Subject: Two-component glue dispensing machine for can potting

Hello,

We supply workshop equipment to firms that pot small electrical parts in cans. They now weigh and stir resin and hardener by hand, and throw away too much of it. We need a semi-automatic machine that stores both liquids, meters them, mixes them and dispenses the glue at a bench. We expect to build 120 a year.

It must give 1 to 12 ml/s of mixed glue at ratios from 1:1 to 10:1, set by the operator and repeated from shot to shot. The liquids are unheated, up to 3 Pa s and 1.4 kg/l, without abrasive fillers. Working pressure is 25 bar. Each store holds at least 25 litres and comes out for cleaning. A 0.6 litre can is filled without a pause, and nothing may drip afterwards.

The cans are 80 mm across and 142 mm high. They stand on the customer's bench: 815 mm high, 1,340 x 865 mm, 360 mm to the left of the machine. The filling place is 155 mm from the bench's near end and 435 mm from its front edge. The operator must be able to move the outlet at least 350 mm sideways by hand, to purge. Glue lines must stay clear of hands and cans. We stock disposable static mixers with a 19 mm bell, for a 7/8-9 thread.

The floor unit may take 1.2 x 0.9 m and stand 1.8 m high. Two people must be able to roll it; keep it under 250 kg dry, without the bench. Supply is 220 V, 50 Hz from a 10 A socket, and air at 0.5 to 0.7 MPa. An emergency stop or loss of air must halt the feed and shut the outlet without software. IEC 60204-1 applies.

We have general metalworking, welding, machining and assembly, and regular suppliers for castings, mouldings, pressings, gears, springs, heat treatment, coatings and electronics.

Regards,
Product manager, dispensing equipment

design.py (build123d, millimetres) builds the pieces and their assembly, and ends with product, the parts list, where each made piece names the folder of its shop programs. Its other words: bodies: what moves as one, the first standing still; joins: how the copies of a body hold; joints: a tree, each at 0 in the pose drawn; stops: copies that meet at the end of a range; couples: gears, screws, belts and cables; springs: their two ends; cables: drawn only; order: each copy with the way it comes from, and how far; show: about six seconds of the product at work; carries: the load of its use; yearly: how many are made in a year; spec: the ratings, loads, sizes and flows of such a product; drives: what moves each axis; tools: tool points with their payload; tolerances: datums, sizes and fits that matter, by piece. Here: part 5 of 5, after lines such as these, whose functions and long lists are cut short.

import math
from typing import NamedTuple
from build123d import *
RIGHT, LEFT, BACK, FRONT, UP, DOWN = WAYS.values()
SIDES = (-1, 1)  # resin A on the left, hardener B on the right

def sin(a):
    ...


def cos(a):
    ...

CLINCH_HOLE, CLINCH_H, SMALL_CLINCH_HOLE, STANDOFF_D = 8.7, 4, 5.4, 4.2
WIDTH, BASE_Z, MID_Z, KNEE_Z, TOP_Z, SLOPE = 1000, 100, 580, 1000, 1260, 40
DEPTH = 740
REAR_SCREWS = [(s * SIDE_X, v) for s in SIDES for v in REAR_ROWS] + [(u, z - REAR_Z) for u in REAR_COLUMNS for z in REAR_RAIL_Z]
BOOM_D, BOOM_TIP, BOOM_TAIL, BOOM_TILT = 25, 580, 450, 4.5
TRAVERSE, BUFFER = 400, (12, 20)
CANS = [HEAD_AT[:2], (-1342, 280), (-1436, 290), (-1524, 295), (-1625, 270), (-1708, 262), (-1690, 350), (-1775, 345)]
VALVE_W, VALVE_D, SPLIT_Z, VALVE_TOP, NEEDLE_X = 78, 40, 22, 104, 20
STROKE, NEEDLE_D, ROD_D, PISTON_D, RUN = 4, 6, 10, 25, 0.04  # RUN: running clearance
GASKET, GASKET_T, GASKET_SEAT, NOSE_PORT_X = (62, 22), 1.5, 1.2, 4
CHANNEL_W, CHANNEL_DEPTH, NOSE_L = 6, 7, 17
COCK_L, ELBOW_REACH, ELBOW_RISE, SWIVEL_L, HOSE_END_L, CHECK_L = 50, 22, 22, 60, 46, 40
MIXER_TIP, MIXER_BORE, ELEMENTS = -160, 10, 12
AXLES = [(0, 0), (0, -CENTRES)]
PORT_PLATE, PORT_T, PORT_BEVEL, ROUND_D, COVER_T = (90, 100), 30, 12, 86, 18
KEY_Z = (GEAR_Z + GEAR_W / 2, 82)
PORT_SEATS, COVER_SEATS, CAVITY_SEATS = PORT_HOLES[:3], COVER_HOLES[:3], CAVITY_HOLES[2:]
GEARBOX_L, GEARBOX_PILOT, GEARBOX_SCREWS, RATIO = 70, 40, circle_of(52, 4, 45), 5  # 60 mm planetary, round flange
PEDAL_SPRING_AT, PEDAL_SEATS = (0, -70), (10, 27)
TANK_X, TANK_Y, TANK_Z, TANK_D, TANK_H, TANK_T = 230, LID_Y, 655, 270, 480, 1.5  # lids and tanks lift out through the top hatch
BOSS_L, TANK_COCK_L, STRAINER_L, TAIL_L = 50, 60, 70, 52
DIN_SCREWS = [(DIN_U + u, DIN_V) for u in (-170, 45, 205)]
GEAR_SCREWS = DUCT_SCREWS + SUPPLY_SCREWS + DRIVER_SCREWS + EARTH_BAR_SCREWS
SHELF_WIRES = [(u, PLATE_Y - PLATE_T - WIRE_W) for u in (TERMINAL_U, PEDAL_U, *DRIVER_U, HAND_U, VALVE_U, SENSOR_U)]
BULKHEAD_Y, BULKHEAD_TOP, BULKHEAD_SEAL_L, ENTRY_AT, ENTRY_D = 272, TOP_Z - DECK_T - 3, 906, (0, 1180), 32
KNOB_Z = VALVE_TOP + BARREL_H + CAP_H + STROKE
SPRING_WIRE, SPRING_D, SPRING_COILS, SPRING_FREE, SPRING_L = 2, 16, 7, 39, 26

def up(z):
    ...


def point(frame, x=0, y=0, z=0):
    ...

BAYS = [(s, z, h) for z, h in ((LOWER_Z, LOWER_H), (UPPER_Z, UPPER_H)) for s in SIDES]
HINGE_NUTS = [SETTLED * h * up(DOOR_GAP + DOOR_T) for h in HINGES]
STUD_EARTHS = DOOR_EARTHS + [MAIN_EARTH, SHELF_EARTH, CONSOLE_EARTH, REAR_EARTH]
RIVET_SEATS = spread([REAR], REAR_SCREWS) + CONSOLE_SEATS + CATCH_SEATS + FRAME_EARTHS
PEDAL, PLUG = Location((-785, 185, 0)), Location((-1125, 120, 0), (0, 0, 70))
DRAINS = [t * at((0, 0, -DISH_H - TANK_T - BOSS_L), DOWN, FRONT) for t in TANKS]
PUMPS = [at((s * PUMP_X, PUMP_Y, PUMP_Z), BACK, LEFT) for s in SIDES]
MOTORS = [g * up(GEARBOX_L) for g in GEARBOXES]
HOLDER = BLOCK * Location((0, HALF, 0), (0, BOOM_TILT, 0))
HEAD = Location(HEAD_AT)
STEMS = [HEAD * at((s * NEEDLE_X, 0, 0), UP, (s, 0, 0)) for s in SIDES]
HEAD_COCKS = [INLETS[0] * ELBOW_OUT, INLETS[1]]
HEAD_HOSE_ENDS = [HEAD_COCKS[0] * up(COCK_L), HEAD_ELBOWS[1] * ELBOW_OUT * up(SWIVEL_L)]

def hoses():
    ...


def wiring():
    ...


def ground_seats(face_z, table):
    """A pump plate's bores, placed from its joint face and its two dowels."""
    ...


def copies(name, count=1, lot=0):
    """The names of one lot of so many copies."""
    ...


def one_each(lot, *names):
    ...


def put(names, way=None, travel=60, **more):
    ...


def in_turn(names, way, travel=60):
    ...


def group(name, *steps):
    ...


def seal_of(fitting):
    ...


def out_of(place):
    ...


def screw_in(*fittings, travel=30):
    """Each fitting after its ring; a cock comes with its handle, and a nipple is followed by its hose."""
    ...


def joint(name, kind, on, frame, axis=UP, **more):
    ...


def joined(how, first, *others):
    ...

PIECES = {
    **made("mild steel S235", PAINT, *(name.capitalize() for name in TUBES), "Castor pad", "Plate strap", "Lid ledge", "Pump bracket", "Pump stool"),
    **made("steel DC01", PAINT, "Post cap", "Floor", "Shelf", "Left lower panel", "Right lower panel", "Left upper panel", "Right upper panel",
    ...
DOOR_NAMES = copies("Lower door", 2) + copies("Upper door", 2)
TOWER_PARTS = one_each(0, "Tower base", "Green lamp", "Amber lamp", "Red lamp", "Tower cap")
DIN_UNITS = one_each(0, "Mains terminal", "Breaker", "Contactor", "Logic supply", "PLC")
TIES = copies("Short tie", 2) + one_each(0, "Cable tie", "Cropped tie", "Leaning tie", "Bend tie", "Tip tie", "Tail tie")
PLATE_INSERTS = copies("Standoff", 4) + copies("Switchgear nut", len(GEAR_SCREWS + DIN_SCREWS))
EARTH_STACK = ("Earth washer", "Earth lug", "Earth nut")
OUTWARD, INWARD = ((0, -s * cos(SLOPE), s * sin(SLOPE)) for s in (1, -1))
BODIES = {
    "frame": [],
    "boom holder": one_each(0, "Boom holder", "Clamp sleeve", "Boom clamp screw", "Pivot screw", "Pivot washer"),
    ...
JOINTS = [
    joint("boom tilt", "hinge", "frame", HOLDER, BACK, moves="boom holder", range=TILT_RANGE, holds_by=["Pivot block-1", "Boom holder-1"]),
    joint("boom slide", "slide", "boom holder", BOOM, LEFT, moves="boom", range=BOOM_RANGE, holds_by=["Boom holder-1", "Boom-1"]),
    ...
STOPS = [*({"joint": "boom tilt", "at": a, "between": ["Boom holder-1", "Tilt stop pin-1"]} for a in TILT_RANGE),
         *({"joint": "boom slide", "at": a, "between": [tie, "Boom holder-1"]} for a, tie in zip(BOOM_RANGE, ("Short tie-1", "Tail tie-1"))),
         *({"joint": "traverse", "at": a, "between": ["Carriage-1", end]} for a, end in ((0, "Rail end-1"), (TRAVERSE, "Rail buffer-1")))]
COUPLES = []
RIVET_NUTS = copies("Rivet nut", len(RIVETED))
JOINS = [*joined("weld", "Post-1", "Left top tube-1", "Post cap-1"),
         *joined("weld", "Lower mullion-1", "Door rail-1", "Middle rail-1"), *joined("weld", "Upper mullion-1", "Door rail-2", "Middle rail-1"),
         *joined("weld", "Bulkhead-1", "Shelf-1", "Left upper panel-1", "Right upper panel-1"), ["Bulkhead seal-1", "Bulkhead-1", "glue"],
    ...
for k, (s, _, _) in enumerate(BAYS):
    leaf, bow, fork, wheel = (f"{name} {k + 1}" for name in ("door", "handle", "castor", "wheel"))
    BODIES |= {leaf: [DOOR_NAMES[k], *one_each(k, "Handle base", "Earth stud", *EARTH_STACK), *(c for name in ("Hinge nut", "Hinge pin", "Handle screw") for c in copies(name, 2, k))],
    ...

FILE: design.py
for k, (s, side, hand) in enumerate(zip(SIDES, "AB", ("Left", "Right"))):
    n, forward = k + 1, (0, 0, -s)
    BODIES |= {f"pump {side}": [*one_each(k, "Pump shaft", "Drive gear", "Coupling", "Gearbox output"), *copies("Key", 2, k)],
               f"idler {side}": one_each(k, "Idler gear", "Idler bush"), f"motor {side}": one_each(k, "Motor rotor", "Gearbox input"),
               f"needle {side}": one_each(k, "Piston", "Piston seal", "Needle", "Needle nut", "Poppet", "Stroke knob", "Jam screw"),
               f"tank cock {side}": one_each(k, "Tank cock handle"), f"head cock {side}": one_each(k, "Head cock handle")}
    JOINTS += [joint(f"pump {side}", "hinge", "frame", PUMPS[k], forward), joint(f"motor {side}", "hinge", "frame", MOTORS[k], forward),
               joint(f"idler {side}", "hinge", "frame", PUMPS[k] * Location((*AXLES[1], KEY_Z[0])), forward),
               joint(f"needle {side}", "slide", "head", STEMS[k] * up(VALVE_TOP), DOWN, range=[0, STROKE]),
               joint(f"tank cock {side}", "hinge", "frame", DRAINS[k] * up(TANK_COCK_L / 2), RIGHT, range=[0, 90], holds_by=one_each(k, "Tank cock", "Tank cock handle")),
               joint(f"head cock {side}", "hinge", "head", HEAD_COCKS[k] * up(COCK_L / 2), RIGHT, range=[0, 90], holds_by=one_each(k, "Head cock", "Head cock handle"))]
    STOPS += [{"joint": f"needle {side}", "at": 0, "between": one_each(k, "Poppet", "Valve seat")},
              {"joint": f"needle {side}", "at": STROKE, "between": one_each(k, "Stroke knob", "Cylinder cap")}]
    COUPLES += [{"follows": f"idler {side}", "drive": f"pump {side}", "ratio": -1, "between": one_each(k, "Idler gear", "Drive gear")},
                {"follows": f"motor {side}", "drive": f"pump {side}", "ratio": RATIO, "between": one_each(k, "Gearbox input", "Gearbox output"), "unit": True}]
    JOINS += [*joined("weld", f"Front upright-{n}", f"{hand} slope tube-1", "Door rail-1", "Door rail-2", "Middle rail-1", f"Side rail-{n}", f"Side rail-{n + 2}"),
              *joined("weld", f"Rear upright-{n}", f"{hand} top tube-1", *copies("Rear rail", 3), f"Side rail-{n}", f"Side rail-{n + 2}"),
              *joined("weld", f"{hand} top tube-1", f"{hand} slope tube-1", f"Lid ledge-{n}", f"Plate strap-{n}"),
              *joined("weld", f"Side rail-{n}", "Floor-1", *copies("Castor pad", 2, k)),
              [f"Castor pad-{2 * k + 1}", "Door rail-1", "weld"], [f"Castor pad-{2 * n}", "Rear rail-1", "weld"],
              *joined("weld", f"Side rail-{n + 4}", "Door rail-1", "Rear rail-1", "Floor-1"),
              *joined("weld", f"Side rail-{n + 6}", "Middle rail-1", "Rear rail-2", "Shelf-1"),
              *joined("weld", "Shelf-1", f"Side rail-{n + 2}", f"Plate strap-{n}"),
              *(j for level in ("lower", "upper") for j in joined("weld", f"{hand} {level} panel-1", f"Front upright-{n}", f"Rear upright-{n}", f"Side rail-{n + 2}")),
              *joined("weld", f"Tank shell-{n}", f"Tank bottom-{n}", f"Tank rim-{n}", *copies("Tank leg", 4, k)),
              [f"Tank boss-{n}", f"Tank bottom-{n}", "weld"], [f"Filler neck-{n}", f"Tank lid-{n}", "weld"], [f"Breather cap-{n}", f"Filler neck-{n}", "press"],
              *(j for plate in one_each(k, "Stand foot", "Brace collar") for j in joined("weld", plate, f"Stand column-{n}", *copies("Stand brace", 2, k))),
              *joined("press", f"Port plate-{n}", f"Idler pin-{n}", *copies("Pump bush", 3, k)[:2]),
              *joined("press", f"Pump bracket-{n}", *copies("Bracket nut", 4, k)), [f"Probe boss-{n}", f"Tank lid-{n}", "weld"],
              *joined("press", f"Pump stool-{n}", *copies("Floor nut", 6, k)), [f"Pump stool-{n}", "Floor-1", "weld"], [f"Drip tray-{n}", "Floor-1", "rests"],
              [f"Idler bush-{n}", f"Idler gear-{n}", "press"], [f"Pump bush-{3 * n}", f"Pump cover-{n}", "press"], *joined("clamp", f"Coupling-{n}", f"Pump shaft-{n}", f"Gearbox output-{n}")]


def side_frame(k):
    hand, n, out = ("Left", "Right")[k], k + 1, (SIDES[k], 0, 0)
    return group(f"side {n}", put(f"Front upright-{n}"), put([f"Side rail-{n}", f"Side rail-{n + 2}"], BACK), put(f"Rear upright-{n}", BACK),
                 *in_turn([f"{hand} slope tube-1", f"{hand} top tube-1"], UP), put(f"Lid ledge-{n}", (-SIDES[k], 0, 0)),
                 put([f"{hand} lower panel-1", f"{hand} upper panel-1"], out))


def cabinet_steps():
    return [side_frame(0), put("@side 1"), put([*copies("Door rail", 2), "Middle rail-1", *copies("Rear rail", 3)], RIGHT),
            put(["Lower mullion-1", "Upper mullion-1"], FRONT), put(copies("Side rail", 4, 1), UP),
            *(group(f"stool {k + 1}", put(f"Pump stool-{k + 1}"), put(copies("Floor nut", 6, k), DOWN)) for k in range(2)),
            group("floor", put("Floor-1"), *in_turn(["@stool 1", "@stool 2"], UP)), group("shelf", put("Shelf-1"), put([*copies("Shelf nut", 8), *copies("Earth stud", 2, 2)], DOWN)),
            *(put(name, path=[(0, 0, 10), (WIDTH, 0, 0)]) for name in ("@floor", "@shelf")), put("Bulkhead-1", RIGHT, WIDTH),
            side_frame(1), put("@side 2", RIGHT), put(copies("Castor pad", 4), DOWN),
            put("Plate strap-1", RIGHT), put("Plate strap-2", LEFT), *in_turn(["Post-1", "Post cap-1"], UP),
            *(put(nut, out_of(seat), 20) for nut, seat in zip(RIVET_NUTS, RIVET_SEATS)),
            *(put(one_each(k, "Castor stem", "Castor fork", "Castor wheel"), DOWN) for k in range(4)),
            put(["Shelf grommet-1", *copies("Wire grommet", len(SHELF_WIRES))], UP), put(copies("Cable gland", 2), DOWN), put(copies("Bulkhead nut", 2), UP),
            group("air unit", put("Air regulator-1"), *screw_in("Air switch-1")), put("@air unit", LEFT),
            put("Air inlet-1", RIGHT), put(["Bulkhead nut-3", "Fan-1"], LEFT), put(copies("Side screw", 6), RIGHT),
            put(copies("Solenoid valve", 2), LEFT), put(["Isolator-1", "Isolator knob-1"], RIGHT, 80),
            put(copies("Solenoid screw", 4) + copies("Isolator screw", 4), RIGHT), put(copies("Solenoid nut", 4) + copies("Isolator nut", 4), LEFT), put("Bulkhead seal-1", UP),
            *(put(name, path=[(0, 25, 0), (-100 * s, 0, 0), (0, -200, 0)]) for k, (s, _, _) in enumerate(BAYS) for name in (*one_each(k + len(STUD_EARTHS), *EARTH_STACK[:2]), f"Earth screw-{k + 1}")),
            *(put(copies(name, 2, 2), UP) for name in EARTH_STACK)]


def pump_steps(k):
    n, bushes, keys, seals = k + 1, copies("Pump bush", 3, k), copies("Key", 2, k), copies("Plate seal", 2, k)
    return [group(f"cover {n}", put(f"Pump cover-{n}"), put([bushes[2], seals[1]], BACK)), group(f"idler {n}", put(f"Idler gear-{n}"), put(f"Idler bush-{n}", FRONT)),
            group(f"pump {n}", put(f"Port plate-{n}"), put(bushes[1], BACK), put([bushes[0], seals[0], f"Idler pin-{n}", *copies("Dowel sleeve", 2, k)], FRONT),
                  put(f"Pump shaft-{n}", FRONT, 140), put(keys[0], LEFT, 8), *in_turn([f"Drive gear-{n}", f"@idler {n}", f"Cavity plate-{n}"], FRONT),
                  put(f"@cover {n}", FRONT), put(copies("Stack screw", 4, k), FRONT), *in_turn(one_each(k, "Housing seal", "Seal housing"), BACK, 110),
                  put(copies("Housing screw", 3, k), BACK), *in_turn(copies("Packing ring", 3, k) + one_each(k, "Packing follower", "Packing nut"), BACK, 110),
                  put(f"Gland lock screw-{n}", UP), put(keys[1], LEFT), *screw_in(f"Port tee-{n}", f"Port tee-{n + 2}"),
                  *screw_in(*one_each(k, "Suction elbow", "Suction nipple", "Delivery elbow", "Tee", "Check valve", "Pressure switch", "Relief valve")),
                  *screw_in(*copies("Hose nipple", 8)[k + 2::2])),
            group(f"pump set {n}", put(f"Pump bracket-{n}"), put(copies("Bracket nut", 4, k), BACK, 30), put(one_each(k, "Gearbox", "Gearbox output", "Gearbox input"), BACK),
                  put(copies("Gearbox screw", 4, k), FRONT, 30), put(one_each(k, "Motor", "Motor rotor"), BACK), put(copies("Motor screw", 4, k), BACK, 90),
                  put(f"Coupling-{n}", FRONT, 40), put(f"@pump {n}", FRONT, 110), put(copies("Pump screw", 4, k), FRONT)),
            put(f"@pump set {n}", path=[(0, 0, 40), (0, -500, 0)]), put(copies("Bracket screw", 4, k), path=[(0, 0, 200), (0, -400, 0)]),
            put(f"Coupling guard-{n}", path=[(0, 0, 200), (0, -400, 0)]), put(copies("Guard screw", 2, k), path=[(0, 0, 200), (0, -400, 0)]),
            put(f"Drip tray-{n}", FRONT, DEPTH)]


def electric_steps():
    return [group("backplate", put("Backplate-1"), put(PLATE_INSERTS, BACK),
                  put([*one_each(0, "DIN rail", "Motor supply", "Earth bar", "Interface board"), *copies("Stepper driver", 2), *copies("Wire duct", 2)], FRONT),
                  put(copies("Switchgear screw", len(GEAR_SCREWS + DIN_SCREWS)) + copies("Board screw", 4), FRONT), put(DIN_UNITS, FRONT)),
            put("@backplate", UP, 700), put(copies("Backplate screw", 4), FRONT),
            group("console", put("Console-1"), put("Earth stud-7", BACK), *in_turn(one_each(6, *EARTH_STACK), FRONT),
                  put(["Touchscreen-1", "Touch glass-1"], OUTWARD), put(copies("Screen clamp", 4), INWARD), put(copies("Screen screw", 4), INWARD),
                  put("Stop collar-1", OUTWARD), put(["Start switch-1", "Start cap-1"], OUTWARD), put(["Selector switch-1", "Selector knob-1"], OUTWARD),
                  put(["Stop switch-1", "Stop mushroom-1"], OUTWARD), put(copies("Switch nut", 3), INWARD), put("Tower grommet-1", UP), put(TOWER_PARTS, UP),
                  put(["Tie anchor-1", "Top grommet-1"], UP), put(copies("Top screw", 4), UP, 400), put(copies("Top nut", 4), DOWN)),
            put("@console", UP, 320),
            *(put(copies("Console screw", 2, k), path=[(-40 * s, 0, 0), (0, 0, -320), (0, -300, 0)]) for k, s in enumerate(SIDES)),
            *(put(copies("Console screw", 2, k + 2), path=[(-40 * s, 0, 0), (0, 0, -60), (0, 500, 0)]) for k, s in enumerate(SIDES))]


def tank_steps(k):
    n = k + 1
    return [group(f"tank {n}", put(f"Tank bottom-{n}"), put(f"Tank boss-{n}", DOWN), *in_turn(one_each(k, "Tank shell", "Tank rim"), UP), put(copies("Tank leg", 4, k), DOWN, 120)),
            group(f"lid {n}", put(f"Tank lid-{n}"), put(one_each(k, "Filler neck", "Probe boss"), UP)),
            put(f"@tank {n}", UP, 750), put(copies("Leg screw", 4, k), UP, 700), *in_turn([f"Lid gasket-{n}", f"@lid {n}"], UP, 150),
            put([*copies("Lid knob", 6, k), f"Breather cap-{n}"], UP, 30), put(f"Level probe-{n}", UP, TANK_H + 20),
            *screw_in(f"Tank cock-{n}", f"Strainer-{n}", f"Suction nipple-{n + 2}")]


def door_steps(k):
    out, n = (BAYS[k][0], 0, 0), k + 1
    paths = []
    for nut, rise in zip(HINGE_NUTS[2 * k:], (BAYS[k][2] - 40, -25)):
        x, _, z = point(nut, z=CLINCH_H - 3.5) + (0, 0, rise)
        through_bulkhead = [(-20 * out[0], 150, 0), (0, 0, 130), (0, 80, 0), (ENTRY_AT[0] - x + 20 * out[0], 0, ENTRY_AT[1] - z - 130), (0, DEPTH, 0)]
        paths.append([(0, 0, rise), *([(-20 * out[0], 0, 0), (0, DEPTH + 50, 0)] if k < 2 else through_bulkhead)])
    return [put(f"Door catch-{n}", out), put(copies("Catch screw", 2, k), out), *(put(c, w, 20) for c, w in zip(copies("Hinge bush", 2, k), (UP, DOWN))),
            group(f"leaf {n}", put(DOOR_NAMES[k]), *(put(c, w, 20) for c, w in zip(copies("Hinge nut", 2, k), (UP, DOWN))),
                  put(f"Earth stud-{n}", out), *in_turn(one_each(k, *EARTH_STACK), (-out[0], 0, 0)), put(one_each(k, "Handle base", "Handle bow"), FRONT), put(copies("Handle screw", 2, k), BACK)),
            put(f"@leaf {n}", FRONT), *(put(c, path=path) for c, path in zip(copies("Hinge pin", 2, k), paths))]


def boom_steps():
    return [group("pivot", put("Clamp spacer-1"), put("Spacer dowel-1", LEFT), put("Pivot block-1", RIGHT), put(copies("Block screw", 2), RIGHT), put("Tilt stop pin-1", BACK)),
            put("@pivot", RIGHT), *in_turn(["Crush sleeve-1", "Post washer-1", "Post bolt-1"], LEFT), put("Boom holder-1", BACK), *in_turn(["Pivot washer-1", "Pivot screw-1"], FRONT),
            put("Tilt lock screw-1", RIGHT), put("Boom-1", (-cos(BOOM_TILT), 0, sin(BOOM_TILT)), BOOM_TAIL + 100),
            *in_turn(["Clamp sleeve-1", "Boom clamp screw-1"], out_of(HOLDER)), put(TIES, in_place="tied"),
            *(put(plug, (s * cos(BOOM_TILT), 0, -s * sin(BOOM_TILT))) for s, plug in zip(SIDES, copies("Boom plug", 2)))]


def valve_steps():
    cylinders = []
    for k in range(2):
        n = k + 1
        cylinders += [group(f"cap {n}", put(f"Cylinder cap-{n}"), put(f"Rod seal-{2 * n}", UP)), group(f"piston {n}", put(f"Piston-{n}"), put(f"Piston seal-{n}", UP)),
                      group(f"cylinder {n}", put(f"Air cylinder-{n}"), *in_turn([f"Rod seal-{2 * n - 1}", f"@piston {n}", f"Cap seal-{n}", f"@cap {n}"], UP, 70)),
                      group(f"needle {n}", put(f"Needle-{n}"), put(f"Poppet-{n}", DOWN)), group(f"seat {n}", put(f"Valve seat-{n}"), put(f"Seat seal-{n}", UP))]
    return [*cylinders, group("inlet", put("Elbow-1"), *screw_in("Head cock-1")), group(
        "valve", put("Valve body-1"), *in_turn(["@seat 1", "@seat 2"], DOWN), put(copies("Needle seal", 4)[::2], UP), put(copies("Needle seal", 4)[1::2], UP),
        put(copies("Needle gland", 2), path=[(0, 0, 12), (0, -40, 0)]), *in_turn(["@needle 1", "@needle 2"], DOWN, 80),
        put(copies("Needle nut", 2), UP), *in_turn(["@cylinder 1", "@cylinder 2"], UP), put(copies("Cylinder screw", 8), UP),
        put(copies("Valve spring", 2), UP), put(copies("Stroke knob", 2), UP), put(copies("Jam screw", 2), UP), *in_turn(["Valve gasket-1", "Outlet block-1"], DOWN), put(copies("Joint screw", 4), DOWN),
        put(copies("Air elbow", 2), LEFT), put(copies("Air elbow", 2, 1), RIGHT), *in_turn([seal_of("Elbow-1"), "@inlet"], LEFT),
        *screw_in("Head cock-2", "Elbow-2", "Swivel-1", *copies("Hose nipple", 2)))]


def rail_steps():
    steps = [put(["Bench frame-1", "Bench top-1"], LEFT)]
    for k, way in enumerate((BACK, FRONT)):
        n = k + 1
        steps += [group(f"stand {n}", put(f"Stand foot-{n}"), put([f"Stand column-{n}", *copies("Stand brace", 2, k)], UP),
                        *in_turn(one_each(k, "Brace collar", "Stand sleeve", "Stand riser"), UP, 80), put(copies("Sleeve screw", 2, k), way)),
                  put(f"@stand {n}", UP), put(copies("Foot screw", 4, k), UP)]
    return [*steps, group("carriage", put("Carriage-1"), put("Hanger-1", FRONT), put(copies("Hanger screw", 4), FRONT),
                          put(["Hand switch-1", "Hand button-1"], BACK), put(copies("Switch screw", 2), BACK)),
            group("rail", put(["Rail-1", "Spline ball bushing-1"]), put(["Spline key-1", "Rail buffer-1"], BACK), put("@carriage", RIGHT, 140),
                  put(["Key screw-1", "Traverse knob-1", "Buffer screw-1"], BACK),
                  put("Rail end-1", RIGHT), put("Rail end-2", LEFT), put("Rail bolt-1", BACK), put("Rail bolt-2", FRONT)),
            put("@rail", UP), put("Riser screw-1", BACK), put("Riser screw-2", FRONT), *valve_steps(), put("@valve", FRONT),
            put(copies("Body screw", 2) + copies("Outlet screw", 4), FRONT), put(["Mixer tube-1", "Mixer elements-1"], DOWN, 20), put("Mixer nut-1", DOWN, 165),
            put("Can-1", FRONT, 100), put(copies("Can", len(CANS))[1:] + ["Purge tub-1"], UP)]


def shot(turns):
    return [{"move": {"pedal": 6, "needle A": STROKE, "needle B": STROKE}, "seconds": 0.3},
            {"move": {"pump A": 360 * turns, "pump B": 180 * turns}, "seconds": 1.2, "steady": True},
            {"move": {"pedal": 0, "needle A": 0, "needle B": 0}, "seconds": 0.3}]


product = {
    "name": "Two-component glue dispensing machine",
    "yearly": 120,
    "pieces": PIECES, "bodies": BODIES, "joins": JOINS, "joints": JOINTS, "stops": STOPS, "couples": COUPLES,
    "tolerances": {"Port plate": ground_seats(-PORT_T, PORT_SEATS), "Cavity plate": ground_seats(0, CAVITY_SEATS), "Pump cover": ground_seats(0, COVER_SEATS)},
    "springs": [{"copy": "Pedal spring-1", **{end: [body, tuple(point(PEDAL, *PEDAL_SPRING_AT, z))] for end, body, z in zip(("from", "to"), ("frame", "pedal"), PEDAL_SEATS)}},
                *({"copy": f"Valve spring-{k + 1}", "from": ["head", tuple(point(STEMS[k], z=KNOB_Z - STROKE))],
                   "to": [f"needle {side}", tuple(point(STEMS[k], z=KNOB_Z - STROKE + SPRING_L))]} for k, side in enumerate("AB"))],
    # Pumps: 2 N m holding and about 1 N m at 1,000 rpm, through 5:1 at 95%. Needles: 412 mm2 of piston at 0.5 and 0.7 MPa.
    "drives": [*({"joint": f"pump {side}", "by": one_each(k, "Motor", "Motor rotor"), "rated": 4.7, "peak": 9, "speed": 1230} for k, side in enumerate("AB")),
               *({"joint": f"needle {side}", "by": one_each(k, "Air cylinder", "Piston"), "rated": 205, "peak": 285, "speed": 50} for k, side in enumerate("AB"))],
    "tools": [{"on": "Mixer tube-1", "at": tuple(point(HEAD, z=MIXER_TIP)), "payload_kg": 2}],
    # 220 V, 6 A: plug, three-core cord, terminal block, isolator (in the right side), breaker; then to the 24 V supply, and through the contactor to the 48 V supply (brown, two cores each).
    # All mains terminals are finger-safe (IP20), as the doors open without a key.
    # 48 V, 7.3 A: motor supply to both stepper drivers (red pairs); each driver feeds its motor with 4 A a phase and reads its encoder through one screened lead (black, four cores and six thin ones).
    # 24 V, 2.5 A: logic supply to the interface board and its fuse; from there to the PLC and the fan (red pairs).
    # Stop loop (yellow pairs, 0.4 A): stop button, both pressure switches and the air switch are in series with the contactor's coil and both solenoids.
    # Any of them cuts the drives and releases both solenoids without the PLC, which then waits for a new start.
    # PLC outputs (grey): step, direction and valves by way of the board; tower light direct. Screen: RS-232 and 24 V in one lead.
    # PLC inputs: start button, selector, the contactor's spare pole and, by way of the board, both drivers' lag alarms (grey); pedal, hand button and two level probes (black).
    # A lag alarm ends the shot.
    # Each line works at up to 25 bar and trips at 28; at 32 its relief valve returns the flow to the suction. Switch and relief lie before the check valve.
    # Earth (green): terminal block to earth bar; from there to both supplies and to studs in shelf and console; straps to each door and the rear panel.
    # The tanks are bolted to masked faces of the shelf; the head carries 24 V only.
    # Resin and hardener run in braided PTFE hose of 7 bore, convoluted outside (100 bar, least bend radius 25), the suction in hose of 13 bore, the air in polyurethane tube.
    # Unheated, a line passes 12 ml/s up to about 3 Pa s; thicker resin is run slower.
    "cables": hoses() + wiring(),
    "order": [*cabinet_steps(), *pump_steps(0), *pump_steps(1), *electric_steps(), *(step for k in range(4) for step in door_steps(k)),
              put("Cable entry-1", BACK), *tank_steps(0), *tank_steps(1),
              group("back", put("Rear panel-1"), put("Earth stud-8", BACK), *in_turn(one_each(7, *EARTH_STACK), FRONT)),
              put("@back", BACK), put(copies("Rear screw", len(REAR_SCREWS)), BACK), put("Top lid-1", UP), *boom_steps(), *rail_steps(),
              put(one_each(0, "Pedal base", "Pedal spring", "Pedal treadle"), UP), put("Mains plug-1", UP)],
    "show": [{"light": True, "seconds": 0.3}, *shot(3),
             {"move": {"traverse": TRAVERSE, "door 1": 100, "door 2": 100, "door 3": 100, "door 4": 100}, "seconds": 1.5}, *shot(6),
             {"move": {"traverse": 0, "door 1": 0, "door 2": 0, "door 3": 0, "door 4": 0}, "seconds": 1.5}],
    "carries": [{"on": [f"Tank bottom-{n}"], "newtons": 400} for n in (1, 2)] + [{"on": [name], "newtons": 50} for name in ("Boom-1", "Valve body-1")],
    "spec": {"grams": 235000,
             "volts": 220, "watts": 450,
             "flows": [{"of": fluid, "bar": 25, "in": tuple(point(HEAD_HOSE_ENDS[k], z=HOSE_END_L - 4)), "out": tuple(point(HEAD, SIDES[k] * NOSE_PORT_X, 0, 3 - NOSE_L)),
                        "open": {f"needle {side}": STROKE}, "shut": {f"needle {side}": 0}} for k, (side, fluid) in enumerate(zip("AB", ("resin", "hardener")))]},
}
